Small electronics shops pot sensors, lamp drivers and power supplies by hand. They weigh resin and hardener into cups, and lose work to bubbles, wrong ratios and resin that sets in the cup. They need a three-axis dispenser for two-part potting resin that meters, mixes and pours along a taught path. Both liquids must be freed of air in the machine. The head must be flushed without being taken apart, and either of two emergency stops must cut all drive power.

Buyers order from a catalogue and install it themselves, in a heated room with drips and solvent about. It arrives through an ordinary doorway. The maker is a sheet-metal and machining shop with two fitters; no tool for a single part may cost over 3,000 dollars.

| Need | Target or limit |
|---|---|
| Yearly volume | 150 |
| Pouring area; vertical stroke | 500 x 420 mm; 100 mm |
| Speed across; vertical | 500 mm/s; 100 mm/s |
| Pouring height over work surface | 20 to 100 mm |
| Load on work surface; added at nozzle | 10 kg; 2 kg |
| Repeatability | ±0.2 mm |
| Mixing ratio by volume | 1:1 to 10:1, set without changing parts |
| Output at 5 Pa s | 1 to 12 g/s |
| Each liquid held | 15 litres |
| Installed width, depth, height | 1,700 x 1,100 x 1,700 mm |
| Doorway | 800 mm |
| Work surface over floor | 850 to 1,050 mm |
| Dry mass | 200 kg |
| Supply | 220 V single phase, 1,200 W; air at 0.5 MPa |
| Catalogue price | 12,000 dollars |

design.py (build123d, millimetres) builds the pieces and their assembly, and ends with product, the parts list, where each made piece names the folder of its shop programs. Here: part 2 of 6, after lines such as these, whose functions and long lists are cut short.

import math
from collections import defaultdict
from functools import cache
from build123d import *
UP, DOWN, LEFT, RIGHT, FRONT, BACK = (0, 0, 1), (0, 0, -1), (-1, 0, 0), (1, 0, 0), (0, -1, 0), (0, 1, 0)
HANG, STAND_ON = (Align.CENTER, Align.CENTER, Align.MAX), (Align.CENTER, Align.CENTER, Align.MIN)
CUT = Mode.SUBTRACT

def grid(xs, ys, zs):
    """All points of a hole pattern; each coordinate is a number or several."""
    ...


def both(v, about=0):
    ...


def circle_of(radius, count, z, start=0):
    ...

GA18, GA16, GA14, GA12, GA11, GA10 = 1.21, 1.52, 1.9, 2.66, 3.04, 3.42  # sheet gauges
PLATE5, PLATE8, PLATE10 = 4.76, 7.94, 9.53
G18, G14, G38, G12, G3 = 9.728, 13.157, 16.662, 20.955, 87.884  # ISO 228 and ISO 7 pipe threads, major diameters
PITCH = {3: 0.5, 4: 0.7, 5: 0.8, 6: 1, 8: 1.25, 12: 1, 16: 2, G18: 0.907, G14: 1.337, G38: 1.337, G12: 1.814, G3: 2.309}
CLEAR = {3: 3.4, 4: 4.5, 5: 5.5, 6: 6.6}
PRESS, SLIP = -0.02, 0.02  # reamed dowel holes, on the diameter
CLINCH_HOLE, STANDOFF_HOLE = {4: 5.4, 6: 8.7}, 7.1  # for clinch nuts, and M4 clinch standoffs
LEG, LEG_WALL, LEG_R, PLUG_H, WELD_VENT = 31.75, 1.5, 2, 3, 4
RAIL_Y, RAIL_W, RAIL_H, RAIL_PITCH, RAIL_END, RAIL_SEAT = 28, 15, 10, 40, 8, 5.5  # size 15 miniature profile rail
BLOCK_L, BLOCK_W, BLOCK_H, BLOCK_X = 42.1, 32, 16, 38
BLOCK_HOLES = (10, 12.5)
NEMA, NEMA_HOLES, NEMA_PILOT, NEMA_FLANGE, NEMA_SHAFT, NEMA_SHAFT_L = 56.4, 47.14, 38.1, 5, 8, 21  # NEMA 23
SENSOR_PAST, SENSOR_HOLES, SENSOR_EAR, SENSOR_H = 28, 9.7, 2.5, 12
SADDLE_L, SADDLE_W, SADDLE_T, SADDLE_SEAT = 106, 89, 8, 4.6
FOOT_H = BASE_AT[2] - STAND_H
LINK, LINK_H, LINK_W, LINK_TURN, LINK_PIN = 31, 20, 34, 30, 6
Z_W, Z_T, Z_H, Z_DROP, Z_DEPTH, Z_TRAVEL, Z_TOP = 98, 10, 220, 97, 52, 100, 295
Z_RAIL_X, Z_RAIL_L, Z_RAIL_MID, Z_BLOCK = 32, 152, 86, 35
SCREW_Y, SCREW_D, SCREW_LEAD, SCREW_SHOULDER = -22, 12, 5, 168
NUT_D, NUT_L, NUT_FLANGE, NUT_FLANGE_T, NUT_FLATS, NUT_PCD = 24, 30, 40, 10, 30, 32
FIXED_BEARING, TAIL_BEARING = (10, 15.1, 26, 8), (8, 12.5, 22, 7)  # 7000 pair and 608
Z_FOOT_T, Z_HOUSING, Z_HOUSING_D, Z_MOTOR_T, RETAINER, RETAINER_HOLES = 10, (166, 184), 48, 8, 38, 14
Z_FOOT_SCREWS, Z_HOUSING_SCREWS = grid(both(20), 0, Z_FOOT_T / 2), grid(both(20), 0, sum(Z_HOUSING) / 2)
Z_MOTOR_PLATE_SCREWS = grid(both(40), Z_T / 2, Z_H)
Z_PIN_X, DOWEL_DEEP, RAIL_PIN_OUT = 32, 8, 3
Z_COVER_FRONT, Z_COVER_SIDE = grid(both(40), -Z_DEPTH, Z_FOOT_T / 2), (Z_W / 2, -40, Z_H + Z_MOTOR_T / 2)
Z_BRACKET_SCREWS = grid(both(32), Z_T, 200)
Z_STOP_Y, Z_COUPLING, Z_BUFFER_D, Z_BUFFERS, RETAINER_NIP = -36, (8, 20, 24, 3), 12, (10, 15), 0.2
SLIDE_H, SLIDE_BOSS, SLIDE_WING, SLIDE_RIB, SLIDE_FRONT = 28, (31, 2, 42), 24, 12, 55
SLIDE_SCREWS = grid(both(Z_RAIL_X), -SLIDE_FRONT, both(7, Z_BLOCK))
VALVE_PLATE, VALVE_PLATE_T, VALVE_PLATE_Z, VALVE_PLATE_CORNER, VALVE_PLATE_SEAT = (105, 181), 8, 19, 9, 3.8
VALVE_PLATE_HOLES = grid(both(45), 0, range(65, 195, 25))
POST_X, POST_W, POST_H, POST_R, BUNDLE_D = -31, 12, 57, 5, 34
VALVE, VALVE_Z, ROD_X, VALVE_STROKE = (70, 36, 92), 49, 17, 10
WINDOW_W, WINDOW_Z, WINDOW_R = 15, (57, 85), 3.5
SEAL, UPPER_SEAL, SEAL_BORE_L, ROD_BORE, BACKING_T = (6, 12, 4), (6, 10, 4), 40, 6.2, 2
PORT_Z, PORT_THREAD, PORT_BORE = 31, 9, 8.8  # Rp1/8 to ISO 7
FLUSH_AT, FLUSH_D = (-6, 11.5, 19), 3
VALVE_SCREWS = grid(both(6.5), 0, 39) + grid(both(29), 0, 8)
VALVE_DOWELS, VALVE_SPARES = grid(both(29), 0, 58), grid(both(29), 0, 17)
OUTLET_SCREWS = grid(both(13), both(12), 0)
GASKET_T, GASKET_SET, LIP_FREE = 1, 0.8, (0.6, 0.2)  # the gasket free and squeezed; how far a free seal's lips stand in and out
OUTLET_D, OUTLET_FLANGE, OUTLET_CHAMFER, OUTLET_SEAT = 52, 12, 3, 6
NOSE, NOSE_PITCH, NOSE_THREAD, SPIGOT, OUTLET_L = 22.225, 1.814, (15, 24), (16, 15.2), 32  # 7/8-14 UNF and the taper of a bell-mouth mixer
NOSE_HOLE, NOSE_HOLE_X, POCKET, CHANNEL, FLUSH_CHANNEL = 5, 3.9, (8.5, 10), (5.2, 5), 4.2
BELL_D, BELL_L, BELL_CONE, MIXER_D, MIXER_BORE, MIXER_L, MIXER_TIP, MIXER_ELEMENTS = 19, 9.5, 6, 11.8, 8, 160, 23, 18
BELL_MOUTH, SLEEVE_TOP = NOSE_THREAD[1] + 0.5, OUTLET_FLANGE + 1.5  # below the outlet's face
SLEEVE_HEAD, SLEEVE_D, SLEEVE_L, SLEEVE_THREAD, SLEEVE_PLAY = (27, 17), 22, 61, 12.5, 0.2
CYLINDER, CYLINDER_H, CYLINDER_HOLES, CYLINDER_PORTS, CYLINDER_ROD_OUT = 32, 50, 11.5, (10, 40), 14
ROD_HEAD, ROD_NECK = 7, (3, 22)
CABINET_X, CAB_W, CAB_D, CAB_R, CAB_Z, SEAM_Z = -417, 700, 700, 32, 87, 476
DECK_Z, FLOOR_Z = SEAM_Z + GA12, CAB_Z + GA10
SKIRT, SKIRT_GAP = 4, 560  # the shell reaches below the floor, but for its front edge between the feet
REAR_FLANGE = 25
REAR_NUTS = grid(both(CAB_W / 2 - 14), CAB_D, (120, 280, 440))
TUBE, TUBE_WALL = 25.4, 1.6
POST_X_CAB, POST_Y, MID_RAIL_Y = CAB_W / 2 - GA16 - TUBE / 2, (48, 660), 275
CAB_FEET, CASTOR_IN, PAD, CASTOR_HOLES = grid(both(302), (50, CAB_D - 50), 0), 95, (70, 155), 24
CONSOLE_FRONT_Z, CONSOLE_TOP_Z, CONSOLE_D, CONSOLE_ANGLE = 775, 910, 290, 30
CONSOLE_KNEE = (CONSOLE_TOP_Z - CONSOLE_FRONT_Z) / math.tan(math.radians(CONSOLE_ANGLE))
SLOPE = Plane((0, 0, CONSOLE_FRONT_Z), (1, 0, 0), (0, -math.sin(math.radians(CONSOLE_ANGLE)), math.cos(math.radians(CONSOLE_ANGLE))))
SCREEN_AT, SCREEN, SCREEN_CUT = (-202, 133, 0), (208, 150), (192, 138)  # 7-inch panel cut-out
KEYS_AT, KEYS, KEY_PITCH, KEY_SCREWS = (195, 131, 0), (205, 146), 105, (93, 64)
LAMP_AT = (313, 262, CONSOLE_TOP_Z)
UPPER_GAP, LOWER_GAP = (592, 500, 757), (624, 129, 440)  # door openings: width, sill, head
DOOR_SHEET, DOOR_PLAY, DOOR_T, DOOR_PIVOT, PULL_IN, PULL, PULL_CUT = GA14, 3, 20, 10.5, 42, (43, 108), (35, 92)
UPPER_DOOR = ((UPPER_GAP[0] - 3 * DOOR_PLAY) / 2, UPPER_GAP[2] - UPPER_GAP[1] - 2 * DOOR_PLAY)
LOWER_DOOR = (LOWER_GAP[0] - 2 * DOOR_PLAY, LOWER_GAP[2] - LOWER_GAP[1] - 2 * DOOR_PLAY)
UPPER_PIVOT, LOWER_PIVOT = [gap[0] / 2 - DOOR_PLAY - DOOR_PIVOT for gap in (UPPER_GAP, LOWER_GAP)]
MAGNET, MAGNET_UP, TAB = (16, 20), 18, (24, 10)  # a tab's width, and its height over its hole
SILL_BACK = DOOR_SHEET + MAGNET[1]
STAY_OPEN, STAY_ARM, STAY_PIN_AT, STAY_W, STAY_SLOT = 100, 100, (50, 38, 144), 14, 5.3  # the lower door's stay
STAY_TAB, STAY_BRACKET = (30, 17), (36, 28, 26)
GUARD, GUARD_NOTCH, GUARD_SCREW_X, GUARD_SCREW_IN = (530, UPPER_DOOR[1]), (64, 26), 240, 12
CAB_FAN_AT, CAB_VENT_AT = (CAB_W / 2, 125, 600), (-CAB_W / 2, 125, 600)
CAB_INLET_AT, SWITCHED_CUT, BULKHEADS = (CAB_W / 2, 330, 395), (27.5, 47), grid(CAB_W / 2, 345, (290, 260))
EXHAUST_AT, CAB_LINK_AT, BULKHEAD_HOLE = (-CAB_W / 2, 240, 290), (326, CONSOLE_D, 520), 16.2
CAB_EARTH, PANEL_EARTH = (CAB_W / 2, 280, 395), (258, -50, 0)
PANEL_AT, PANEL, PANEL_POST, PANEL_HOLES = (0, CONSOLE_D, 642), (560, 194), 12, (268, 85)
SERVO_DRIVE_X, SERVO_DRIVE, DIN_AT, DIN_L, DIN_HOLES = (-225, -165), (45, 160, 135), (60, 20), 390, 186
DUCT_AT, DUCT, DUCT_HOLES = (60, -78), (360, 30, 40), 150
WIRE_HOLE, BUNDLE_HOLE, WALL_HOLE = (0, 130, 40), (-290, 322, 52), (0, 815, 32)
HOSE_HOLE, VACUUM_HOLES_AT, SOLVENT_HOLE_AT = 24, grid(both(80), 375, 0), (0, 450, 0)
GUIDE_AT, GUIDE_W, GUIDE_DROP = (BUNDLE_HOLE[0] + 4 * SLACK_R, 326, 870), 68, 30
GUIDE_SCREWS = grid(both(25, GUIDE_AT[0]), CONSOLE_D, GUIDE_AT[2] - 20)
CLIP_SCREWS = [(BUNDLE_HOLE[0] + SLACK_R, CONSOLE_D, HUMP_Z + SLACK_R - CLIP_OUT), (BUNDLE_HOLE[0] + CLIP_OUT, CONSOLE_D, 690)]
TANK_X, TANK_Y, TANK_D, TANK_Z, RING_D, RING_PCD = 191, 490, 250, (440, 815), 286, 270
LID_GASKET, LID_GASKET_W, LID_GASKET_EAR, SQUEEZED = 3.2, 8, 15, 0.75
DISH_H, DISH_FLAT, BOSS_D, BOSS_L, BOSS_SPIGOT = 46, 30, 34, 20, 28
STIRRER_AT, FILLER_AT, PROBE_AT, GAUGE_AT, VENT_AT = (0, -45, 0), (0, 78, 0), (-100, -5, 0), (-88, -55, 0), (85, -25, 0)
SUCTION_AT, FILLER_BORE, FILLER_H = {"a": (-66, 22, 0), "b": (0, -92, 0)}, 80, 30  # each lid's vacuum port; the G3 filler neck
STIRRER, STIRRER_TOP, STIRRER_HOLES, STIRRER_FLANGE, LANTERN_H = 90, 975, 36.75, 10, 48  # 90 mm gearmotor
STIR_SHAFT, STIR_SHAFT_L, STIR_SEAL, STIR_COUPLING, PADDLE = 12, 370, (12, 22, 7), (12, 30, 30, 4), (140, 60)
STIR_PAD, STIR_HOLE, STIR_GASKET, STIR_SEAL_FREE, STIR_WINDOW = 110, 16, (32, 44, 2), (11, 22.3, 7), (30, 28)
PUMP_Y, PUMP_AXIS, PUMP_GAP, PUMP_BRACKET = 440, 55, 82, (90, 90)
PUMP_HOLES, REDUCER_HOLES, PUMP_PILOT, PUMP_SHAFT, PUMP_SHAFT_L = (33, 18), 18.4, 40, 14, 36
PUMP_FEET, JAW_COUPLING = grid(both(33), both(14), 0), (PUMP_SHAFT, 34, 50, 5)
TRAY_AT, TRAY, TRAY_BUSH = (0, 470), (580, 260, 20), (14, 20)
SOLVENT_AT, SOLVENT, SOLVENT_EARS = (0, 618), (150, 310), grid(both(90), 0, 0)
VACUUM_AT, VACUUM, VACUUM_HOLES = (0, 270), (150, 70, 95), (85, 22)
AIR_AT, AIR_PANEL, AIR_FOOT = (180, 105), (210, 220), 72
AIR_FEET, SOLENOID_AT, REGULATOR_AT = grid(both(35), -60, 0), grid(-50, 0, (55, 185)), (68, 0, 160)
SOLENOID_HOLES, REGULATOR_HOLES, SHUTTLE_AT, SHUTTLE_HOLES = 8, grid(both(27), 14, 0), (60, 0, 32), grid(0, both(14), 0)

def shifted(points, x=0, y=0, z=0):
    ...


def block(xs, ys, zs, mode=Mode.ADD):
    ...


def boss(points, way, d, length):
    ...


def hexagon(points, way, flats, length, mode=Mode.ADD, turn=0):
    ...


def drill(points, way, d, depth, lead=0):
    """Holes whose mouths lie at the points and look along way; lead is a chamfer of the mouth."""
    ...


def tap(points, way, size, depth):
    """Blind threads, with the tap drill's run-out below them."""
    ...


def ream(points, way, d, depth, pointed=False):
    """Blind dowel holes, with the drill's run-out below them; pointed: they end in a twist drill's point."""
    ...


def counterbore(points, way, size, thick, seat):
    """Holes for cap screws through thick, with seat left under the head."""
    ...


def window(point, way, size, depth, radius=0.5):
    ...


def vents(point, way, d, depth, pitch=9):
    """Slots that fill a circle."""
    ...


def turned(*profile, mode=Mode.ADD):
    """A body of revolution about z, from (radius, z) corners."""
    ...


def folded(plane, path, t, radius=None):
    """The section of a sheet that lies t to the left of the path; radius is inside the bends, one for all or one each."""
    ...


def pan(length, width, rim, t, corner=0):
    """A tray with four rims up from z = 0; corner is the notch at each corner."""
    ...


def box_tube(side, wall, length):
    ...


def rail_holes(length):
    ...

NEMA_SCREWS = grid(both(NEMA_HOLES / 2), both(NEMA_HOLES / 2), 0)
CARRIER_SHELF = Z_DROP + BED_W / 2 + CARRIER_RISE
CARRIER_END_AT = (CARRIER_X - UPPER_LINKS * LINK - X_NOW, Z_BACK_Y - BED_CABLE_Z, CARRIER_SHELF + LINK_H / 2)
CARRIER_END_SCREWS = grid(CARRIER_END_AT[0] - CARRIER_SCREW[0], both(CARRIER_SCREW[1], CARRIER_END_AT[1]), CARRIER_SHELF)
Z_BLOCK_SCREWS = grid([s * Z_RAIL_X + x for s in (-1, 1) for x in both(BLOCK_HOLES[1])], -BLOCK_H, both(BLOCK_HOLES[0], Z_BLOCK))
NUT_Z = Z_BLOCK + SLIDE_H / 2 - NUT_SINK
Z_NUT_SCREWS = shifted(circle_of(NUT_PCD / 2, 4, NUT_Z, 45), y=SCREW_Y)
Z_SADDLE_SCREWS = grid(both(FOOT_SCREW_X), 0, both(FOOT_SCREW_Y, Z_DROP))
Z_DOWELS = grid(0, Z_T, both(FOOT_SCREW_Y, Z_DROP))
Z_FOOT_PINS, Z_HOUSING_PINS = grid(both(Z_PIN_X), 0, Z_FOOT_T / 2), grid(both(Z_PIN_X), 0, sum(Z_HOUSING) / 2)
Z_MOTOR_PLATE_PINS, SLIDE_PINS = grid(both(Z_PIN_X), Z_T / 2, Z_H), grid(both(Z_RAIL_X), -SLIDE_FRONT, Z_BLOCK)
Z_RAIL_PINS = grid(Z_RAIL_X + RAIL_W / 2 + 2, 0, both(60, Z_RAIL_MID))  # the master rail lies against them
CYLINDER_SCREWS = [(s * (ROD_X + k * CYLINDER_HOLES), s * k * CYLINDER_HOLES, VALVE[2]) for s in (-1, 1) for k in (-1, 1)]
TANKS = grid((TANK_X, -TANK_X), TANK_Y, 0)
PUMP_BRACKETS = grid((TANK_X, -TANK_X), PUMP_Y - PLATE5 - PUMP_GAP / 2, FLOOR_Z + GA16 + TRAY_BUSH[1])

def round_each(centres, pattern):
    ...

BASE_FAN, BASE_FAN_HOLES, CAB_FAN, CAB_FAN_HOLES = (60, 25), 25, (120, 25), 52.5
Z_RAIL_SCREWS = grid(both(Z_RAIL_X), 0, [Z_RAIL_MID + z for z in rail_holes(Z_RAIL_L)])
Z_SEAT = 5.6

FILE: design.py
@cache
def make_z_plate():
    with BuildPart() as plate:
        block(both(Z_W / 2), (0, Z_T), (0, Z_H))
        drill(Z_RAIL_SCREWS, FRONT, 3, Z_T)
        counterbore(Z_SADDLE_SCREWS, FRONT, 4, Z_T, Z_SEAT)
        drill(Z_DOWELS, BACK, 4 + SLIP, Z_T, 0.3)
        drill(Z_FOOT_PINS + Z_HOUSING_PINS, FRONT, 4 + SLIP, Z_T, 0.3)
        drill(Z_RAIL_PINS, FRONT, 4 + PRESS, Z_T, 0.3)
        counterbore(shifted(Z_FOOT_SCREWS + Z_HOUSING_SCREWS, y=Z_T), BACK, 4, Z_T, Z_SEAT)
        drill(Z_BRACKET_SCREWS, BACK, 4, Z_T)
        tap(Z_MOTOR_PLATE_SCREWS, UP, 5, 12)
        ream(Z_MOTOR_PLATE_PINS, UP, 4 + PRESS, DOWEL_DEEP + 0.5, pointed=True)
    return plate.part


def z_shelf(depth, behind, thick):
    """A plate across the Z unit, its front corners eased for the cover."""
    with BuildSketch() as outline:
        with Locations((0, (behind - depth) / 2)):
            Rectangle(Z_W, behind + depth)
        fillet(outline.vertices().sort_by(Axis.Y)[:2], 2)
    extrude(outline.sketch, amount=thick)


@cache
def make_z_foot():
    with BuildPart() as foot:
        z_shelf(Z_DEPTH, 0, Z_FOOT_T)
        drill([(0, SCREW_Y, Z_FOOT_T)], UP, TAIL_BEARING[2] + PRESS, TAIL_BEARING[3] + 0.5, 0.5)
        drill([(0, SCREW_Y, Z_FOOT_T)], UP, 18, Z_FOOT_T)
        drill([(-Z_RAIL_X, Z_STOP_Y, Z_FOOT_T)], UP, 4, Z_FOOT_T)
        tap(Z_FOOT_SCREWS, BACK, 4, 12)
        ream(Z_FOOT_PINS, BACK, 4 + PRESS, DOWEL_DEEP + 0.5, pointed=True)
        tap(Z_COVER_FRONT, FRONT, 3, 7)
    return foot.part


RETAINER_SCREWS = grid(both(RETAINER_HOLES), both(RETAINER_HOLES, SCREW_Y), 0)
Z_SENSOR_SCREWS = grid(both(SENSOR_HOLES, Z_RAIL_X), Z_STOP_Y, 0)


@cache
def make_z_housing():
    thick = Z_HOUSING[1] - Z_HOUSING[0] - RETAINER_NIP  # the bearings stand proud, so the retainer clamps their outer rings
    with BuildPart() as housing:
        z_shelf(Z_HOUSING_D, 0, thick)
        drill([(0, SCREW_Y, thick)], UP, FIXED_BEARING[2], 2 * FIXED_BEARING[3] - RETAINER_NIP, 0.5)
        drill([(0, SCREW_Y, thick)], UP, 22, thick)
        tap(shifted(RETAINER_SCREWS, z=thick), UP, 3, 7)
        tap(shifted(Z_HOUSING_SCREWS, z=-Z_HOUSING[0]), BACK, 4, 12)
        ream(shifted(Z_HOUSING_PINS, z=-Z_HOUSING[0]), BACK, 4 + PRESS, DOWEL_DEEP + 0.5, pointed=True)
        tap(Z_SENSOR_SCREWS, DOWN, 3, 7)
        tap(grid(-Z_RAIL_X, (Z_STOP_Y, SCREW_Y), 0), DOWN, 4, 9)  # for the buffer and the stop post
        drill([(Z_RAIL_X, Z_STOP_Y, thick)], UP, 4.5, thick)  # the sensor's lead
    return housing.part


@cache
def make_bearing_retainer():
    with BuildPart() as retainer:
        with BuildSketch():
            RectangleRounded(RETAINER, RETAINER, 3)
            Circle(11, mode=CUT)
        extrude(amount=GA11)
        drill(shifted(RETAINER_SCREWS, y=-SCREW_Y), DOWN, CLEAR[3], GA11)
    return retainer.part


Z_LEAD_HOLE, Z_LEAD_D = (38, -25), 10


@cache
def make_z_motor_plate():
    with BuildPart() as plate:
        z_shelf(Z_DEPTH, Z_T, Z_MOTOR_T)
        drill([(0, SCREW_Y, Z_MOTOR_T)], UP, NEMA_PILOT + 0.1, Z_MOTOR_T, 0.5)
        drill(shifted(NEMA_SCREWS, y=SCREW_Y), DOWN, 4, Z_MOTOR_T)
        drill(shifted(Z_MOTOR_PLATE_SCREWS, z=-Z_H), DOWN, CLEAR[5], Z_MOTOR_T)
        drill(shifted(Z_MOTOR_PLATE_PINS, z=-Z_H), DOWN, 4 + SLIP, Z_MOTOR_T, 0.3)
        drill([(*Z_LEAD_HOLE, 0)], DOWN, Z_LEAD_D, Z_MOTOR_T)
        for side, way in ((-1, LEFT), (1, RIGHT)):
            tap([(side * Z_COVER_SIDE[0], Z_COVER_SIDE[1], Z_MOTOR_T / 2)], way, 3, 7)
    return plate.part


@cache
def make_z_slide():
    high = both(SLIDE_H / 2, Z_BLOCK)
    with BuildPart() as slide:
        block(both(Z_RAIL_X + BLOCK_W / 2), (-BLOCK_H, -SLIDE_WING), high)
        block(both(SLIDE_BOSS[0] / 2), (-SLIDE_BOSS[1], -SLIDE_BOSS[2]), high)
        for x in both(Z_RAIL_X):  # these ribs reach through the cover
            block(both(SLIDE_RIB / 2, x), (-SLIDE_WING, -SLIDE_FRONT), high)
        block(both(SLIDE_BOSS[0] / 2 + 0.5), (0, -SLIDE_FRONT), (NUT_Z, high[1]), CUT)  # the nut's flange is sunk, and its screws pass under the housing
        drill([(0, SCREW_Y, NUT_Z)], UP, NUT_D + 0.05, SLIDE_H, 0.5)
        tap(Z_NUT_SCREWS, UP, 4, 8)
        counterbore(shifted(Z_BLOCK_SCREWS, y=BLOCK_H - SLIDE_WING), FRONT, 3, SLIDE_WING - BLOCK_H, SADDLE_SEAT)
        tap(SLIDE_SCREWS, FRONT, 4, 10)
        ream(SLIDE_PINS, FRONT, 3 + PRESS, 6.5)
        drill([(Z_RAIL_X, Z_STOP_Y, high[1])], UP, 3 + PRESS, SLIDE_H, 0.3)
    return slide.part


@cache
def make_z_cover():
    wide, front = Z_W / 2 + GA18, -Z_DEPTH - GA18
    with BuildPart() as cover:
        extrude(folded(Plane.XY, [(-wide, Z_T), (-wide, front), (wide, front), (wide, Z_T)], GA18), amount=Z_TOP - GA18, dir=UP)
        extrude(folded(Plane.YZ, [(Z_T, Z_TOP + GA18), (front, Z_TOP + GA18), (front, Z_TOP - 10)], GA18), amount=wide - 2 * GA18, both=True)
        for x in both(Z_RAIL_X):
            window((x, front, Z_BLOCK + Z_TRAVEL / 2), FRONT, (SLIDE_RIB + 2, SLIDE_H + Z_TRAVEL + 10), GA18, 2)
        drill(shifted(Z_COVER_FRONT, y=-GA18), FRONT, CLEAR[3], GA18)
        drill([(wide, *Z_COVER_SIDE[1:])], RIGHT, CLEAR[3], 2 * wide)
    return cover.part


@cache
def make_carrier_bracket():
    with BuildPart() as bracket:
        path = [(CARRIER_END_AT[1] + LINK_W / 2 + 3, CARRIER_SHELF), (Z_T, CARRIER_SHELF), (Z_T, Z_BRACKET_SCREWS[0][2] - 10)]
        extrude(folded(Plane.YZ, path, GA12), amount=Z_W / 2, both=True)
        block((CARRIER_END_AT[0] - 10, Z_W), (CARRIER_END_AT[1] - LINK_W / 2 - 3, 2 * Z_DEPTH + Z_T), (0, Z_TOP), CUT)  # room for the first link
        drill(shifted(Z_BRACKET_SCREWS, y=GA12), BACK, CLEAR[4], GA12)
        drill(CARRIER_END_SCREWS, UP, CLINCH_HOLE[4], GA12)
    return bracket.part


VALVE_PLATE_TOP = VALVE_PLATE_Z + VALVE_PLATE[1]


@cache
def make_valve_plate():
    with BuildPart() as plate:
        with BuildSketch(Plane.XZ) as outline:
            with Locations((0, VALVE_PLATE_Z + VALVE_PLATE[1] / 2)):
                Rectangle(*VALVE_PLATE)
            chamfer(outline.vertices(), VALVE_PLATE_CORNER)
            with Locations((POST_X, VALVE_PLATE_TOP + POST_H / 2)):  # the post that carries the hoses
                Rectangle(POST_W, POST_H)
            fillet(outline.vertices().sort_by_distance((POST_X, VALVE_PLATE_TOP, 0))[:2], POST_R)
        extrude(amount=VALVE_PLATE_T)
        counterbore(shifted(SLIDE_SCREWS, y=SLIDE_FRONT - VALVE_PLATE_T), FRONT, 4, VALVE_PLATE_T, VALVE_PLATE_SEAT)
        drill(shifted(VALVE_SCREWS, z=VALVE_Z), BACK, 4, VALVE_PLATE_T)
        drill(shifted(SLIDE_PINS, y=SLIDE_FRONT), BACK, 3 + SLIP, VALVE_PLATE_T, 0.3)
        drill(shifted(VALVE_DOWELS, y=-VALVE_PLATE_T, z=VALVE_Z), FRONT, 4 + PRESS, VALVE_PLATE_T, 0.3)
        drill(VALVE_PLATE_HOLES, BACK, 5, VALVE_PLATE_T)
        tap([(POST_X, -VALVE_PLATE_T / 2, VALVE_PLATE_TOP + POST_H)], UP, 4, 10)
    return plate.part


# ---- Mixing valve
RODS = grid(both(ROD_X), 0, 0)
VALVE_SEAT = VALVE[1] - 4


@cache
def make_valve_block():
    wide, deep, high = VALVE
    with BuildPart() as valve:
        Box(*VALVE, align=STAND_ON)
        for x in both(ROD_X):
            window((x, -deep / 2, sum(WINDOW_Z) / 2), FRONT, (WINDOW_W, WINDOW_Z[1] - WINDOW_Z[0]), deep, WINDOW_R)
        drill(RODS, DOWN, SEAL[1], SEAL_BORE_L, 0.5)
        drill(shifted(RODS, z=SEAL_BORE_L), DOWN, *UPPER_SEAL[1:], 0.5)  # the upper seal is the smaller, and passes the inlet untouched
        drill(RODS, DOWN, ROD_BORE, WINDOW_Z[0])
        drill(shifted(RODS, z=high), UP, 8.6, high - WINDOW_Z[1])
        for side, way in ((-1, LEFT), (1, RIGHT)):
            drill([(side * wide / 2, 0, PORT_Z)], way, G18, PORT_THREAD)
            drill([(side * wide / 2, 0, PORT_Z)], way, PORT_BORE, wide / 2 - ROD_X)
        drill([(-wide / 2, *FLUSH_AT[1:])], LEFT, 5, 6)  # solvent and air come in here, and go down past the seats to the outlet
        drill([(-wide / 2, *FLUSH_AT[1:])], LEFT, 5 - PITCH[5], wide / 2 + FLUSH_AT[0] + FLUSH_D)
        drill([(*FLUSH_AT[:2], 0)], DOWN, FLUSH_D, FLUSH_AT[2])
        counterbore(shifted(VALVE_SCREWS, y=-deep / 2), FRONT, 4, deep, VALVE_SEAT)
        drill(shifted(VALVE_DOWELS, y=deep / 2), BACK, 4 + SLIP, deep, 0.3)
        tap(shifted(VALVE_SPARES, y=-deep / 2), FRONT, 4, 8)
        tap(OUTLET_SCREWS, DOWN, 4, 11)
        tap(CYLINDER_SCREWS, UP, 4, 11)
    return valve.part


SEAL_Z, LANTERN_R, LANTERN_BORE, LANTERN_HOLE = BACKING_T - GASKET_SET, SEAL[1] / 2 - 0.05, 9, 5
LANTERN_Z = SEAL_Z + SEAL[2]
LANTERN_L = SEAL_BORE_L - LANTERN_Z - 0.2
BACKING_R = SEAL[1] / 2 - 0.02


@cache
def make_lantern():
    with BuildPart() as lantern:  # spaces the two seals; however it is turned, a cross hole faces the inlet
        turned((LANTERN_BORE / 2, 0), (LANTERN_R - 0.3, 0), (LANTERN_R, 0.3), (LANTERN_R, LANTERN_L - 0.3), (LANTERN_R - 0.3, LANTERN_L), (LANTERN_BORE / 2, LANTERN_L))
        for way in (RIGHT, BACK):
            drill([Vector(way) * LANTERN_R + (0, 0, PORT_Z - LANTERN_Z)], way, LANTERN_HOLE, 2 * LANTERN_R)
    return lantern.part


@cache
def make_backing_ring():
    with BuildPart() as backing:  # stands on the outlet's face and backs the shut-off seal to within 0.1 of the rod
        turned((ROD_BORE / 2, 0), (BACKING_R, 0), (BACKING_R, BACKING_T), (ROD_BORE / 2, BACKING_T))
    return backing.part


ROD_TOP, ROD_R, NECK_R = VALVE[2] - CYLINDER_ROD_OUT, SEAL[0] / 2, ROD_NECK[0] / 2
ROD_PROFILE = [(0, 0), (ROD_R - 0.5, 0), (ROD_R, 0.5), (ROD_R, ROD_HEAD), (NECK_R, ROD_HEAD + 3), (NECK_R, ROD_NECK[1] - 3), (ROD_R, ROD_NECK[1]),
               (ROD_R, ROD_TOP - 0.5), (ROD_R - 0.5, ROD_TOP), (2, ROD_TOP), (2, ROD_TOP + 7.5), (1.5, ROD_TOP + 8), (0, ROD_TOP + 8)]
ROD_HOLE_Z = ROD_TOP - 5


@cache
def make_valve_rod():
    with BuildPart() as rod:  # its head shuts in the lower seal, and draws resin back as it enters
        turned(*ROD_PROFILE)
        drill([(ROD_R, 0, ROD_HOLE_Z)], RIGHT, 2, 2 * ROD_R)  # for a tommy bar
    return rod.part


def outlet_outline():
    with BuildSketch() as outline:
        Circle(OUTLET_D / 2)
        Rectangle(OUTLET_D + 2, VALVE[1] - 1, mode=Mode.INTERSECT)
    return outline.sketch


@cache
def make_outlet_gasket():
    with BuildPart() as gasket:
        extrude(outlet_outline(), amount=GASKET_T)
        drill(RODS, DOWN, SEAL[1], GASKET_T)
        drill([(*FLUSH_AT[:2], 0)], DOWN, FLUSH_CHANNEL, GASKET_T)
        drill(OUTLET_SCREWS, DOWN, CLEAR[4], GASKET_T)
    return gasket.part


NOSE_RELIEF = NOSE / 2 - 1.35
OUTLET_PROFILE = [(0, 0), (OUTLET_D / 2, 0), (OUTLET_D / 2, OUTLET_CHAMFER - OUTLET_FLANGE), (OUTLET_D / 2 - OUTLET_CHAMFER, -OUTLET_FLANGE),
                  (NOSE_RELIEF, -OUTLET_FLANGE), (NOSE_RELIEF, -NOSE_THREAD[0]), (NOSE / 2, -NOSE_THREAD[0]), (NOSE / 2, 1 - NOSE_THREAD[1]), (NOSE / 2 - 1, -NOSE_THREAD[1]),
                  (SPIGOT[0] / 2, -NOSE_THREAD[1]), (SPIGOT[1] / 2, -OUTLET_L), (0, -OUTLET_L)]


@cache
def make_outlet():
    with BuildPart() as outlet:  # A and B stay apart down to the mixer's mouth; the flush joins B
        turned(*OUTLET_PROFILE)
        block(both(OUTLET_D), both((VALVE[1] - 1) / 2), (-OUTLET_L, 0), Mode.INTERSECT)
        with BuildSketch():
            with Locations(*[(s * (ROD_X + NOSE_HOLE_X) / 2, 0) for s in (-1, 1)]):
                SlotCenterToCenter(ROD_X - NOSE_HOLE_X, CHANNEL[0])
            with Locations((FLUSH_AT[0], FLUSH_AT[1] / 2)):
                SlotCenterToCenter(FLUSH_AT[1], FLUSH_CHANNEL, rotation=90)
        extrude(amount=-CHANNEL[1], mode=CUT)
        drill(RODS, UP, *POCKET)
        drill(grid(both(NOSE_HOLE_X), 0, 0), UP, NOSE_HOLE, OUTLET_L)
        counterbore(shifted(OUTLET_SCREWS, z=-OUTLET_FLANGE), DOWN, 4, OUTLET_FLANGE, OUTLET_SEAT)
    return outlet.part


SLEEVE_CORE, SLEEVE_BORE = NOSE - NOSE_PITCH, MIXER_D + 2 * SLEEVE_PLAY
SLEEVE_SEAT = SLEEVE_TOP - BELL_MOUTH - BELL_L + SLEEVE_PLAY * BELL_CONE / ((BELL_D - MIXER_D) / 2)
SLEEVE_OUTSIDE = [(SLEEVE_HEAD[0] / 2 - 0.5, 0), (SLEEVE_HEAD[0] / 2, -0.5), (SLEEVE_HEAD[0] / 2, 3 - SLEEVE_HEAD[1]), (SLEEVE_D / 2, -SLEEVE_HEAD[1] - 1),
                  (SLEEVE_D / 2, 1 - SLEEVE_L), (SLEEVE_D / 2 - 1, -SLEEVE_L)]
SLEEVE_INSIDE = [(SLEEVE_CORE / 2, -SLEEVE_THREAD), (SLEEVE_CORE / 2, -SLEEVE_THREAD - 3), (BELL_D / 2 + SLEEVE_PLAY, -SLEEVE_HEAD[1]),
                 (BELL_D / 2 + SLEEVE_PLAY, SLEEVE_SEAT), (SLEEVE_BORE / 2, SLEEVE_SEAT - BELL_CONE)]


@cache
def make_mixer_nut():
    with BuildPart() as nut:  # its cone pushes the bell on to the outlet's taper
        turned((NOSE / 2, -SLEEVE_THREAD), (NOSE / 2, 0), *SLEEVE_OUTSIDE, (SLEEVE_BORE / 2, -SLEEVE_L), *SLEEVE_INSIDE[::-1])
    return nut.part


# ---- Cabinet
def cabinet_plan(inset, rear):
    with BuildSketch() as plan:
        with Locations((0, (inset + rear) / 2)):
            Rectangle(CAB_W - 2 * inset, rear - inset)
        fillet(plan.vertices().sort_by(Axis.Y)[:2], CAB_R - inset)
        fillet(plan.vertices().sort_by(Axis.Y)[-2:], 3)
    return plan.sketch


PUMP_FLOOR_SCREWS = round_each([(x, y, FLOOR_Z) for x, y, _ in PUMP_BRACKETS], PUMP_FEET)
SOLVENT_SCREWS = shifted(SOLVENT_EARS, *SOLVENT_AT)
VACUUM_SCREWS = grid(both(VACUUM_HOLES[0], VACUUM_AT[0]), both(VACUUM_HOLES[1], VACUUM_AT[1]), FLOOR_Z)
AIR_SCREWS = shifted(AIR_FEET, *AIR_AT, FLOOR_Z)
FLOOR_NUTS = shifted(PUMP_FLOOR_SCREWS + VACUUM_SCREWS + AIR_SCREWS, z=-GA10)

@cache
def make_floor():
    with BuildPart() as floor:
        extrude(cabinet_plan(GA16, CAB_D - GA16), amount=GA10)
        drill(CAB_FEET, DOWN, 20, GA10)
        drill(shifted(FLOOR_NUTS, z=-CAB_Z), DOWN, CLINCH_HOLE[6], GA10)
    return floor.part


PAD_SCREWS = grid(both(CASTOR_HOLES), both(CASTOR_HOLES, CASTOR_IN), 0)


@cache
def make_foot_pad():
    with BuildPart() as pad:
        with BuildSketch():
            with Locations((0, PAD[1] / 2 - 25)):
                RectangleRounded(*PAD, 5)
        extrude(amount=PLATE8)
        drill([(0, 0, 0)], DOWN, 16, PLATE8)
        drill(PAD_SCREWS, DOWN, 6, PLATE8)
    return pad.part


SIDE_RAIL_L, CROSS_RAIL_L, POST_L = POST_Y[1] - POST_Y[0] - TUBE, 2 * POST_X_CAB - TUBE, SEAM_Z - FLOOR_Z


def frame_tube(length):
    with BuildPart() as tube:
        box_tube(TUBE, TUBE_WALL, length)
        drill([(-TUBE / 2, 0, length / 2)], LEFT, WELD_VENT, TUBE_WALL)  # lets the gas out in welding
    return tube.part


@cache
def make_post():
    return frame_tube(POST_L)


@cache
def make_side_rail():
    return frame_tube(SIDE_RAIL_L)


@cache
def make_cross_rail():
    return frame_tube(CROSS_RAIL_L)


def door_opening(gap):
    window((0, 0, (gap[1] + gap[2]) / 2), FRONT, (gap[0], gap[2] - gap[1]), GA16, 1)


@cache
def make_lower_shell():
    x, r = CAB_W / 2, CAB_R - GA16
    with BuildPart() as shell:
        path = [(REAR_FLANGE - x, CAB_D), (-x, CAB_D), (-x, 0), (x, 0), (x, CAB_D), (x - REAR_FLANGE, CAB_D)]
        extrude(folded(Plane.XY.offset(CAB_Z - SKIRT), path, GA16, (GA16, r, r, GA16)), amount=SEAM_Z - CAB_Z + SKIRT, dir=UP)
        window((0, 0, CAB_Z - SKIRT), FRONT, (SKIRT_GAP, 2 * SKIRT), GA16, 3)
        door_opening(LOWER_GAP)
        drill(REAR_NUTS, BACK, CLINCH_HOLE[4], GA16)
        window(CAB_INLET_AT, RIGHT, SWITCHED_CUT, GA16)
        drill(BULKHEADS, RIGHT, BULKHEAD_HOLE, GA16)
        drill([EXHAUST_AT], LEFT, BULKHEAD_HOLE, GA16)
        drill([CAB_EARTH], RIGHT, CLEAR[4], GA16)
    return shell.part


@cache
def make_rear_panel():
    with BuildPart() as panel:
        window_z = (CAB_Z + SEAM_Z) / 2
        block(both(CAB_W / 2 - 4), (0, GA18), (CAB_Z + 2, SEAM_Z - 2))
        drill(shifted(REAR_NUTS, y=GA18 - CAB_D), BACK, CLEAR[4] + 1, GA18)
        for x in both(TANK_X):
            vents((x, GA18, window_z), BACK, CAB_FAN[0] - 4, GA18)
    return panel.part


TANK_SCREWS = circle_of(RING_PCD / 2, 4, 0, 45)
HOSE_HOLES = VACUUM_HOLES_AT + [SOLVENT_HOLE_AT]


@cache
def make_deck():
    with BuildPart() as deck:
        extrude(cabinet_plan(0.5, CAB_D), amount=GA12)
        drill(TANKS, DOWN, TANK_D + 4, GA12)
        drill(round_each(TANKS, TANK_SCREWS), DOWN, CLINCH_HOLE[4], GA12)
        for x, y, d in (WIRE_HOLE, BUNDLE_HOLE):
            drill([(x, y, 0)], DOWN, d, GA12)
        drill(HOSE_HOLES, DOWN, HOSE_HOLE, GA12)
        drill(SOLVENT_SCREWS, DOWN, CLINCH_HOLE[6], GA12)
    return deck.part


CONSOLE_LINE = [(CONSOLE_D, DECK_Z), (CONSOLE_D, CONSOLE_TOP_Z), (CONSOLE_KNEE, CONSOLE_TOP_Z)]
CAB_FAN_SCREWS = grid(CAB_FAN_AT[0], both(CAB_FAN_HOLES, CAB_FAN_AT[1]), both(CAB_FAN_HOLES, CAB_FAN_AT[2]))


@cache
def make_console_shell():
    drop, rear = GA16 / math.cos(math.radians(CONSOLE_ANGLE)), CONSOLE_D - GA16
    knee = CONSOLE_KNEE + GA16 * math.tan(math.radians(CONSOLE_ANGLE / 2))
    with BuildPart() as room:  # all that lies under the console's top
        with BuildSketch(Plane.YZ) as side:
            Polygon((0, DECK_Z), (rear, DECK_Z), (rear, CONSOLE_TOP_Z - GA16), (knee, CONSOLE_TOP_Z - GA16), (0, CONSOLE_FRONT_Z - drop), align=None)
            fillet(side.vertices().sort_by(Axis.Y)[-2:], 2 * GA16)
        extrude(amount=CAB_W, both=True)
        extrude(cabinet_plan(0, CAB_D), amount=CONSOLE_TOP_Z, mode=Mode.INTERSECT)
    walls = [f for f in room.faces() if abs(f.normal_at().Z) < 1e-6 and f.center().Y < rear - 1]
    with BuildPart() as shell:
        add(Solid.thicken(Shell(walls), -GA16))
        door_opening(UPPER_GAP)
        vents(CAB_FAN_AT, RIGHT, CAB_FAN[0] - 4, GA16)
        vents(CAB_VENT_AT, LEFT, CAB_FAN[0] - 4, GA16)
        drill(CAB_FAN_SCREWS, RIGHT, CLEAR[4], GA16)
    return shell.part


KEY_PLATE_SCREWS = grid(both(KEY_SCREWS[0]), both(KEY_SCREWS[1]), 0)
PANEL_SCREWS = grid(both(PANEL_HOLES[0]), both(PANEL_HOLES[1]), 0)
PANEL_POSTS = [(x, CONSOLE_D, PANEL_AT[2] + z) for x, z, _ in PANEL_SCREWS]


@cache
def make_console_top():
    slope, normal = SLOPE.from_local_coords, tuple(SLOPE.z_dir)
    over = GA16 * math.tan(math.radians(CONSOLE_ANGLE))
    with BuildPart() as top:
        nose = slope((0, -over, 0))
        extrude(folded(Plane.YZ, CONSOLE_LINE + [(nose.Y, nose.Z)], GA16), amount=CAB_W / 2, both=True)
        fillet(top.edges().filter_by(Axis((0, 0, 0), normal)).sort_by(Axis.Y)[:2], CAB_R + 2)
        window(slope(SCREEN_AT), normal, SCREEN_CUT, GA16)
        window(slope(KEYS_AT), normal, (KEYS[0] - 45, KEYS[1] - 45), GA16, 5)
        drill([slope(p) for p in shifted(KEY_PLATE_SCREWS, *KEYS_AT)], normal, CLINCH_HOLE[4], GA16)
        drill([LAMP_AT], UP, 20.5, GA16)
        drill(PANEL_POSTS, BACK, STANDOFF_HOLE, GA16)
        drill([(WALL_HOLE[0], CONSOLE_D, WALL_HOLE[1])], BACK, WALL_HOLE[2], GA16)
        drill([CAB_LINK_AT], BACK, BULKHEAD_HOLE, GA16)
        drill(GUIDE_SCREWS + CLIP_SCREWS, BACK, CLINCH_HOLE[4], GA16)
    return top.part


@cache
def make_conduit_guide():
    reach = GUIDE_AT[1] - CONSOLE_D
    with BuildPart() as guide:  # its origin is the middle of its eye
        extrude(folded(Plane.YZ, [(GUIDE_W / 2, 0), (-reach, 0), (-reach, -GUIDE_DROP)], GA12), amount=GUIDE_W / 2, both=True)
        fillet(guide.edges().filter_by(Axis.Z).group_by(Axis.Y)[-1], GUIDE_W / 2 - 1)
        drill([(0, 0, 0)], UP, BUNDLE_HOLE[2], GA12)
        drill(shifted(GUIDE_SCREWS, *(-v for v in GUIDE_AT)), FRONT, CLEAR[4], GA12)
    return guide.part


@cache
def make_key_plate():
    with BuildPart() as plate:
        with BuildSketch():
            RectangleRounded(*KEYS, 2)
        extrude(amount=GA16)
        drill(KEY_PLATE_SCREWS, DOWN, CLEAR[4], GA16)
        drill(grid(both(KEY_PITCH / 2), 0, 0), DOWN, 22.3, GA16)
    return plate.part


@cache
def make_sill():
    with BuildPart() as sill:  # stiffens a door opening and takes the pivots
        block(both(CAB_W / 2 - CAB_R - 1), (GA16, SILL_BACK), (0, GA10))
        drill(grid(both(UPPER_PIVOT) + both(LOWER_PIVOT), DOOR_PIVOT, 0), DOWN, 4, GA10)
    return sill.part


def sill_tab(hole, hole_up):
    with BuildPart() as tab:
        with BuildSketch():
            with Locations((0, (hole_up + TAB[1] - GA10) / 2)):
                RectangleRounded(TAB[0], hole_up + TAB[1] + GA10, 2)
        extrude(amount=GA10)
        drill([(0, hole_up, 0)], DOWN, hole, GA10)
    return tab.part


@cache
def make_magnet_tab():
    return sill_tab(CLEAR[4], MAGNET_UP)


@cache
def make_guard_tab():
    return sill_tab(4, GUARD_SCREW_IN)


GUARD_Z = sum(UPPER_GAP[1:]) / 2
GUARD_SCREWS = grid(both(GUARD_SCREW_X), both(UPPER_GAP[2] - GUARD_SCREW_IN - GUARD_Z), 0)


@cache
def make_guard():
    with BuildPart() as guard:  # behind the upper doors; the 220 V parts are reached only with a key
        with BuildSketch():
            RectangleRounded(*GUARD, 4)
        extrude(amount=GA18)
        window((0, -GUARD[1] / 2, GA18), UP, (GUARD_NOTCH[0], 2 * GUARD_NOTCH[1]), GA18, 4)  # for the magnets
        drill(GUARD_SCREWS, DOWN, CLEAR[4] + 1, GA18)
    return guard.part


def stay_eye(angle):
    """Where the stay is pinned to the lower door, when that is open by the angle."""
    return Vector(LOWER_PIVOT, DOOR_PIVOT, STAY_PIN_AT[2]) + Vector(-STAY_ARM, 0, 0).rotate(Axis.Z, angle)


STAY_SHUT, STAY_OUT = [(stay_eye(angle) - STAY_PIN_AT).length for angle in (0, STAY_OPEN)]


@cache
def make_door_stay():
    near, far = STAY_SHUT - 3, STAY_OUT - (STAY_SLOT - 5) / 2
    with BuildPart() as stay:  # the end of its slot stops the door before the leaf meets the shell
        with BuildSketch():
            SlotCenterPoint((STAY_OUT / 2, 0), (STAY_OUT, 0), STAY_W)
            SlotCenterPoint(((near + far) / 2, 0), (far, 0), STAY_SLOT, mode=CUT)
        extrude(amount=GA11)
        drill([(0, 0, 0)], DOWN, STAY_SLOT, GA11)
    return stay.part


@cache
def make_stay_tab():
    with BuildPart() as tab:
        block(both(STAY_TAB[0] / 2), (DOOR_SHEET - DOOR_PIVOT, DOOR_SHEET - DOOR_PIVOT + STAY_TAB[1]), (-GA10, 0))
        fillet(tab.edges().filter_by(Axis.Z).group_by(Axis.Y)[-1], 4)
        drill([(0, 0, 0)], UP, 4, GA10)
    return tab.part


@cache
def make_stay_bracket():
    wide, deep, high = STAY_BRACKET
    front = SILL_BACK - STAY_PIN_AT[1]
    with BuildPart() as bracket:
        extrude(folded(Plane.YZ, [(front + deep, 0), (front, 0), (front, -high)], GA10), amount=wide / 2, both=True)
        drill([(0, 0, 0)], UP, 4, GA10)
    return bracket.part


def door(width, height):
    """Its face lies on z = 0, and it turns about y near its +x edge."""
    pan(width, height, DOOR_T, DOOR_SHEET)
    window((PULL_IN - width / 2, 0, 0), DOWN, PULL_CUT, DOOR_SHEET, 2)
    drill([(width / 2 - DOOR_PIVOT, height / 2, DOOR_PIVOT)], BACK, 5.3, height)
    drill([(width / 2, 0, DOOR_PIVOT)], RIGHT, 4, DOOR_SHEET)  # for its earth stud


@cache
def make_upper_door():
    with BuildPart() as leaf:
        door(*UPPER_DOOR)
    return leaf.part


@cache
def make_lower_door():
    with BuildPart() as leaf:
        door(*LOWER_DOOR)
    return leaf.part


SERVO_DRIVE_SCREWS = grid(SERVO_DRIVE_X, both(SERVO_DRIVE[1] / 2 + 7), 0)
DIN_SCREWS, DUCT_SCREWS = grid(both(DIN_HOLES, DIN_AT[0]), DIN_AT[1], 0), grid(both(DUCT_HOLES, DUCT_AT[0]), DUCT_AT[1], 0)
PANEL_NUTS = shifted(SERVO_DRIVE_SCREWS + DIN_SCREWS + DUCT_SCREWS + [PANEL_EARTH], z=-GA12)


@cache
def make_electrical_plate():
    with BuildPart() as plate:
        with BuildSketch():
            RectangleRounded(*PANEL, 4)
        extrude(amount=-GA12)
        drill(PANEL_SCREWS, UP, CLEAR[4] + 1, GA12)
        drill(PANEL_NUTS, DOWN, CLINCH_HOLE[4], GA12)
    return plate.part


TRAY_SCREWS = shifted(PUMP_FLOOR_SCREWS, -TRAY_AT[0], -TRAY_AT[1], -FLOOR_Z)


@cache
def make_drip_tray():
    length, wide, rim = TRAY
    with BuildPart() as tray:  # lies under both pumps and their shaft seals; its ends and the bushes round its screws are welded in tight
        extrude(folded(Plane.YZ, [(-wide / 2, rim), (-wide / 2, 0), (wide / 2, 0), (wide / 2, rim)], GA16), amount=length / 2, both=True)
        drill(TRAY_SCREWS, DOWN, CLEAR[6], GA16)
    return tray.part


@cache
def make_tray_end():
    with BuildPart() as end:
        block(both(TRAY[1] / 2 - GA16), (GA16, TRAY[2]), both(GA16 / 2))
        fillet(end.edges().filter_by(Axis.Z).group_by(Axis.Y)[0], GA16)
    return end.part


SOLENOID_SCREWS = round_each(SOLENOID_AT, grid(both(SOLENOID_HOLES), 0, 0))
REGULATOR_SCREWS = round_each([REGULATOR_AT], [(x, 0, y) for x, y, _ in REGULATOR_HOLES])
SHUTTLE_SCREWS = round_each([SHUTTLE_AT], [(x, 0, y) for x, y, _ in SHUTTLE_HOLES])


@cache
def make_air_bracket():
    with BuildPart() as bracket:
        extrude(folded(Plane.YZ, [(-AIR_FOOT, 0), (GA10, 0), (GA10, AIR_PANEL[1])], GA10), amount=AIR_PANEL[0] / 2, both=True)
        drill(AIR_FEET, DOWN, CLEAR[6], GA10)
        drill(SOLENOID_SCREWS + SHUTTLE_SCREWS, FRONT, 3, GA10)
        drill(REGULATOR_SCREWS, FRONT, CLINCH_HOLE[4], GA10)
    return bracket.part


PUMP_FACE, PUMP_BORE = PUMP_GAP / 2 + PLATE5, PUMP_PILOT + 0.05
PUMP_SCREWS, REDUCER_SCREWS = grid(both(PUMP_HOLES[0]), both(PUMP_HOLES[1]), 0), grid(both(REDUCER_HOLES), both(REDUCER_HOLES), 0)


@cache
def make_pump_bracket():
    wide, high = PUMP_BRACKET
    with BuildPart() as bracket:
        extrude(folded(Plane.YZ, [(-PUMP_FACE, high), (-PUMP_FACE, 0), (PUMP_FACE, 0), (PUMP_FACE, high)], PLATE5, 5), amount=wide / 2, both=True)
        drill([(0, PUMP_FACE, PUMP_AXIS)], BACK, PUMP_BORE, 2 * PUMP_FACE)  # one bore lines up pump and reducer
        drill([(x, PUMP_FACE, PUMP_AXIS + z) for x, z, _ in PUMP_SCREWS], BACK, 5, PLATE5)
        drill([(x, -PUMP_FACE, PUMP_AXIS + z) for x, z, _ in REDUCER_SCREWS], FRONT, CLEAR[5], PLATE5)
        drill(PUMP_FEET, DOWN, CLEAR[6], PLATE5)
    return bracket.part


# ---- Tanks and stirrer
TANK_H = TANK_Z[1] - TANK_Z[0]


@cache
def make_tank_shell():
    with BuildPart() as shell:
        Cylinder(TANK_D / 2, TANK_H, align=STAND_ON)
        drill([(0, 0, 0)], DOWN, TANK_D - 2 * GA14, TANK_H)
    return shell.part


DISH_PATH = [(BOSS_SPIGOT / 2 + 0.1, 0), (DISH_FLAT, 0), (TANK_D / 2, DISH_H - 20), (TANK_D / 2, DISH_H)]
DISH_RADII = (20, 12)


@cache
def make_tank_bottom():
    with BuildPart() as dish:
        revolve(folded(Plane.XZ, DISH_PATH, GA14, DISH_RADII), Axis.Z)
    return dish.part


@cache
def make_outlet_boss():
    with BuildPart() as socket:  # G1/2
        turned((G12 / 2, GA14), (BOSS_SPIGOT / 2, GA14), (BOSS_SPIGOT / 2, 0), (BOSS_D / 2, 0), (BOSS_D / 2, 1 - BOSS_L), (BOSS_D / 2 - 1, -BOSS_L), (G12 / 2, -BOSS_L))
    return socket.part


LID_SCREWS = circle_of(RING_PCD / 2, 6, 0)


def tank_ring(bore, thick):
    with BuildSketch() as outline:
        Circle(RING_D / 2)
        if bore:
            Circle(bore / 2, mode=CUT)
    extrude(outline.sketch, amount=thick)


@cache
def make_tank_flange():
    with BuildPart() as flange:
        tank_ring(TANK_D + 0.2, PLATE5)
        drill(LID_SCREWS, DOWN, 5, PLATE5)
    return flange.part


@cache
def make_tank_collar():
    with BuildPart() as collar:
        tank_ring(TANK_D + 0.2, PLATE5)
        drill(TANK_SCREWS, DOWN, CLEAR[4] + 0.5, PLATE5)
    return collar.part


@cache
def make_lid_gasket():
    with BuildPart() as gasket:  # a narrow ring, which the screws can squeeze, with an ear at each
        with BuildSketch():
            Circle(TANK_D / 2 - GA14 + LID_GASKET_W)
            with Locations(*LID_SCREWS):
                Circle(LID_GASKET_EAR / 2)
            Circle(TANK_D / 2 - GA14, mode=CUT)
        extrude(amount=LID_GASKET)
        drill(LID_SCREWS, DOWN, CLEAR[5], LID_GASKET)
    return gasket.part


STIRRER_SCREWS = grid(both(STIRRER_HOLES), both(STIRRER_HOLES), 0)


def tank_lid(part):
    tank_ring(0, PLATE5)
    drill(LID_SCREWS, DOWN, CLEAR[5], PLATE5)
    for point, size in ((FILLER_AT, FILLER_BORE), (PROBE_AT, 12), (SUCTION_AT[part], G38), (GAUGE_AT, G14), (VENT_AT, G14)):
        drill([point], DOWN, size, PLATE5)


@cache
def make_hardener_lid():
    with BuildPart() as lid:
        tank_lid("b")
    return lid.part


@cache
def make_resin_lid():
    with BuildPart() as lid:  # the stirrer stands off centre, which leaves room for a 150 mm funnel
        tank_lid("a")
        drill([STIRRER_AT], DOWN, STIR_HOLE, PLATE5)
    return lid.part


@cache
def make_stirrer_pad():
    with BuildPart() as pad:  # welded all round on to the lid, which shuts its tapped holes
        with BuildSketch():
            RectangleRounded(STIR_PAD, STIR_PAD, 10)
            Circle(STIR_HOLE / 2, mode=CUT)  # its rim keeps the shaft seal in its bore under vacuum
        extrude(amount=PLATE10)
        drill(STIRRER_SCREWS, DOWN, 6, PLATE10)
    return pad.part


STIR_ROOM, STIR_FLOOR, STIR_BAR, STIR_JOURNAL, STIR_RECESS = 44, 11, 12.7, 40, SQUEEZED * STIR_GASKET[2]


@cache
def make_stirrer_housing():
    with BuildPart() as housing:
        with BuildSketch():
            RectangleRounded(STIRRER, STIRRER, 4)
        extrude(amount=LANTERN_H)
        drill([(0, 0, LANTERN_H)], UP, STIR_ROOM, LANTERN_H - STIR_FLOOR, 0.5)
        drill([(0, 0, 0)], DOWN, STIR_GASKET[1] + 0.2, STIR_RECESS)
        drill([(0, 0, STIR_RECESS)], DOWN, *STIR_SEAL[1:], 0.5)
        drill([(0, 0, 0)], DOWN, STIR_SHAFT + 1, STIR_FLOOR)
        drill([(0, STIRRER / 2, STIR_WINDOW[1])], BACK, STIR_WINDOW[0], STIRRER / 2)  # for the key of the coupling
        drill(STIRRER_SCREWS, DOWN, CLEAR[6], LANTERN_H)
    return housing.part


@cache
def make_stirrer_shaft():
    r = STIR_SHAFT / 2
    with BuildPart() as shaft:
        turned((0, 0), (r - 1, 0), (r, -1), (r, -STIR_JOURNAL), (STIR_BAR / 2, -STIR_JOURNAL - 1), (STIR_BAR / 2, -STIR_SHAFT_L), (0, -STIR_SHAFT_L))
    return shaft.part


@cache
def make_paddle():
    with BuildPart() as paddle:
        with BuildSketch():
            RectangleRounded(*PADDLE, 8)
            with Locations(*[(x, 0) for x in both(PADDLE[0] / 4 + 3)]):
                Circle(12, mode=CUT)
        extrude(amount=GA11)
    return paddle.part


# ---- Bought: fasteners
CAP_HEAD, BUTTON_HEAD = {3: (5.5, 2.5), 4: (7, 3), 5: (8.5, 4), 6: (10, 5)}, {3: (5.7, 2), 4: (7.6, 2.5)}  # head, key
WASHER, NUT = {3: (3.2, 7, 0.5), 4: (4.3, 8, 0.5)}, {4: (7, 3.2), 16: (24, 14.8)}


def shank(size, length):
    return (0, -length), (0.38 * size, -length), (size / 2, 0.12 * size - length), (size / 2, 0)


def ring(bore, outside, low, high, mode=Mode.ADD):
    turned((bore / 2, low), (outside / 2, low), (outside / 2, high), (bore / 2, high), mode=mode)


def rounded_block(size, radius, low, high, mode=Mode.ADD):
    with BuildSketch(Plane.XY.offset(low)) as outline:
        RectangleRounded(*size, radius)
    extrude(outline.sketch, amount=high - low, mode=mode)


@cache
def make_cap_screw(size, length):
    head, key = CAP_HEAD[size]
    with BuildPart() as screw:
        turned(*shank(size, length), (head / 2, 0), (head / 2, 0.9 * size), (head / 2 - 0.08 * size, size), (0, size))
        hexagon([(0, 0, size)], DOWN, key, 0.55 * size, CUT)
    return screw.part


@cache
def make_button_screw(size, length):
    (head, key), high = BUTTON_HEAD[size], 0.55 * size
    with BuildPart() as screw:
        turned(*shank(size, length), (head / 2, 0), (head / 2, 0.15 * high), (0.45 * head, 0.4 * high), (0.6 * key + 0.1, high), (0, high))
        hexagon([(0, 0, high)], DOWN, key, 0.6 * high, CUT)
    return screw.part


@cache
def make_set_screw():
    with BuildPart() as screw:
        turned(*shank(4, 4), (0, 0))
        hexagon([(0, 0, 0)], DOWN, 2, 2.2, CUT)
    return screw.part


PIVOT_SHOULDER = 6


@cache
def make_pivot_screw():
    with BuildPart() as screw:
        turned(*shank(4, 8), (2.5, 0), (2.5, PIVOT_SHOULDER), (4.5, PIVOT_SHOULDER), (4.5, PIVOT_SHOULDER + 4), (0, PIVOT_SHOULDER + 4))
        hexagon([(0, 0, PIVOT_SHOULDER + 4)], DOWN, 2.5, 2, CUT)
    return screw.part


@cache
def make_ring(bore, outside, high):
    with BuildPart() as washer:
        ring(bore, outside, 0, high)
    return washer.part


@cache
def make_nut(size, flats, high):
    r = flats / 2
    with BuildPart() as nut:
        turned((size / 2, 0), (r, 0), (1.16 * r, 0.09 * r), (1.16 * r, high - 0.09 * r), (r, high), (size / 2, high))
        hexagon([(0, 0, 0)], UP, flats, high, Mode.INTERSECT)
    return nut.part


@cache
def make_dowel(d, length):
    with BuildPart() as dowel:
        turned((0, 0), (0.4 * d, 0), (d / 2, 0.1 * d), (d / 2, length - 0.1 * d), (0.4 * d, length), (0, length))
    return dowel.part


@cache
def make_clinch_nut(size, body, high):
    with BuildPart() as nut:
        ring(size, CLINCH_HOLE[size], -0.9, 0)
        ring(size, body, 0, high)
    return nut.part


@cache
def make_clinch_stud():
    with BuildPart() as stud:
        turned(*[(r, -z) for r, z in shank(4, 8)], (0, 0))
    return stud.part


@cache
def make_standoff(size, flats, high, stud):
    with BuildPart() as post:
        hexagon([(0, 0, 0)], UP, flats, high)
        turned(*shank(size, stud), (0, 0))
        drill([(0, 0, high)], UP, size, min(high - 1, 2.5 * size))
    return post.part


@cache
def make_grommet(hole, sheet, lip=0):
    r, lip = hole / 2, lip or hole / 20
    with BuildPart() as grommet:
        turned((r - 3, -sheet - 2), (r, -sheet - 2), (r + lip, -sheet), (r, -sheet), (r, 0), (r + 3, 0), (r + 2, 2), (r - 3, 2))
    return grommet.part


LUG_T, LUG_L = 0.8, 13


@cache
def make_earth_lug():
    with BuildPart() as lug:
        ring(4.3, 8.5, 0, LUG_T)
        block((3, LUG_L - 5), both(1.7), (0, LUG_T))
        boss([(LUG_L - 6, 0, 2)], RIGHT, 4, 6)
        drill([(LUG_L, 0, 2)], RIGHT, 2.4, 4.5)
    return lug.part


# ---- Bought: feet and fittings
CASTOR_H, CASTOR_PLATE, CASTOR_TRAIL, CASTOR_WHEEL = 70, 2, 23, (50, 20)
FOOT_PAD, FOOT_STUD = 5, (35, 120)


@cache
def make_tube_plug():
    with BuildPart() as plug:
        rounded_block((LEG, LEG), LEG_R, 0, PLUG_H)
        rounded_block((LEG - 2 * LEG_WALL,) * 2, LEG_R - LEG_WALL, PLUG_H, PLUG_H + 14)
        rounded_block((LEG - 8,) * 2, 1, PLUG_H, PLUG_H + 14, CUT)
    return plug.part


@cache
def make_gantry_foot():
    with BuildPart() as foot:
        turned((0, -FOOT_H), (13, -FOOT_H), (15, 2 - FOOT_H), (15, 0), (4, 0), (4, 10), (0, 10))
    return foot.part


@cache
def make_levelling_foot():
    with BuildPart() as foot:
        turned((0, FOOT_PAD), (40, FOOT_PAD), (40, 10), (34, 17), (15, 25), (8, 26), (8, FOOT_STUD[1] - 2), (6, FOOT_STUD[1]), (0, FOOT_STUD[1]))
        hexagon([(0, 0, 24)], UP, 24, FOOT_STUD[0] - 24)
    return foot.part


@cache
def make_foot_sole():
    with BuildPart() as sole:
        turned((0, 0), (36, 0), (38, FOOT_PAD), (0, FOOT_PAD))
    return sole.part


CASTOR_AXLE = (0, CASTOR_TRAIL, CASTOR_WHEEL[0] / 2 - CASTOR_H)


@cache
def make_castor_fork():
    half, (_, y, z) = CASTOR_WHEEL[1] / 2 + 1, CASTOR_AXLE
    with BuildPart() as fork:
        rounded_block((60, 60), 5, -CASTOR_PLATE, 0)
        boss([(0, 0, 0)], DOWN, 40, 14)
        with BuildSketch(Plane.YZ.offset(half), Plane.YZ.offset(-half - 2)):
            Polygon((-14, -12), (y - 6, z - 6), (y + 7, z - 6), (y + 7, z + 6), (14, -12), align=None)
        extrude(amount=2, dir=RIGHT)
        boss([(-half - 4, y, z)], RIGHT, 6, 2 * half + 8)
        drill(grid(both(CASTOR_HOLES), both(CASTOR_HOLES), 0), UP, 6.5, CASTOR_PLATE)
    return fork.part


@cache
def make_castor_wheel():
    r, half = CASTOR_WHEEL[0] / 2, CASTOR_WHEEL[1] / 2
    with BuildPart() as wheel:
        turned((3.05, -half), (r - 2, -half), (r, 2 - half), (r, half - 2), (r - 2, half), (3.05, half))
    return wheel.part


def snap_body(cut, sheet, depth, radius=2):
    """The body of a part that snaps into a cut-out, with a barb behind the sheet on two sides."""
    rounded_block((cut[0] - 0.2, cut[1] - 0.2), radius, -depth, 0)
    for s in (-1, 1):
        with BuildSketch(Plane.XZ) as barb:
            Polygon(*[(s * (cut[0] / 2 + x), -sheet - z) for x, z in ((-0.5, 0), (0.5, 0), (-0.1, 5), (-0.5, 5))][::s], align=None)
        extrude(barb.sketch, amount=cut[1] / 4, both=True)


@cache
def make_pull():
    with BuildPart() as pull:
        rounded_block(PULL, 7, 0, 2)
        chamfer(pull.edges().group_by(Axis.Z)[-1], 1)
        snap_body(PULL_CUT, DOOR_SHEET, 14)
        rounded_block((PULL_CUT[0] - 11, PULL_CUT[1] - 4), 1, 0, 2, CUT)
        rounded_block((PULL_CUT[0] - 3.4, PULL_CUT[1] - 4), 1, -12.5, 0, CUT)
        for y in both(PULL_CUT[1] / 2):  # the seams of its end caps
            block(both(PULL[0]), both(0.3, y), (1.4, 2), CUT)
    return pull.part


@cache
def make_magnet():
    with BuildPart() as magnet:
        boss([(0, 0, 0)], UP, *MAGNET)
        drill([(0, 0, 0)], DOWN, 4, 7)
    return magnet.part


# ---- Bought: guides and drives
def rail_section(play=0):
    w, n, h = RAIL_W / 2 + play, 6.3 + play, RAIL_H + play
    side = [(w, -play), (w, 4.5), (n, 5.8), (n, 6.8), (w, 8), (w, h)]
    with BuildSketch(Plane.YZ) as section:
        Polygon(*side, *[(-y, z) for y, z in side[::-1]], align=None)
    return section.sketch


@cache
def make_rail(length):
    with BuildPart() as rail:
        extrude(rail_section(), amount=length / 2, both=True)
        drill(grid(rail_holes(length), 0, RAIL_H), UP, 3.5, RAIL_H)
        drill(grid(rail_holes(length), 0, RAIL_H), UP, 6, RAIL_H - RAIL_SEAT)
    return rail.part


BLOCK_SCREWS = grid(both(BLOCK_HOLES[0]), both(BLOCK_HOLES[1]), BLOCK_H)


@cache
def make_rail_block():
    with BuildPart() as runner:
        block(both(13.35), both(BLOCK_W / 2), (4, BLOCK_H))
        block(both(BLOCK_L / 2), both(BLOCK_W / 2 - 0.5), (4, BLOCK_H - 0.6))
        extrude(rail_section(0.08), amount=BLOCK_L, both=True, mode=CUT)
        drill(BLOCK_SCREWS, UP, 3, 4)
    return runner.part


@cache
def make_stud_buffer(high):
    with BuildPart() as buffer:
        turned(*shank(4, 8), (Z_BUFFER_D / 2, 0), (Z_BUFFER_D / 2, high - 1), (Z_BUFFER_D / 2 - 1, high), (0, high))
    return buffer.part


def rotor_profile(shaft, out, rotor, gap=0):
    """A shaft that stands out of z = 0, with its rotor (diameter, from, to) below; a gap makes it the room in the case."""
    r, big, near, far = shaft / 2 + gap, rotor[0] / 2 + gap, gap - rotor[1], -gap - rotor[2]
    return (0, far), (big, far), (big, near), (r, near), (r, out), (0, out)
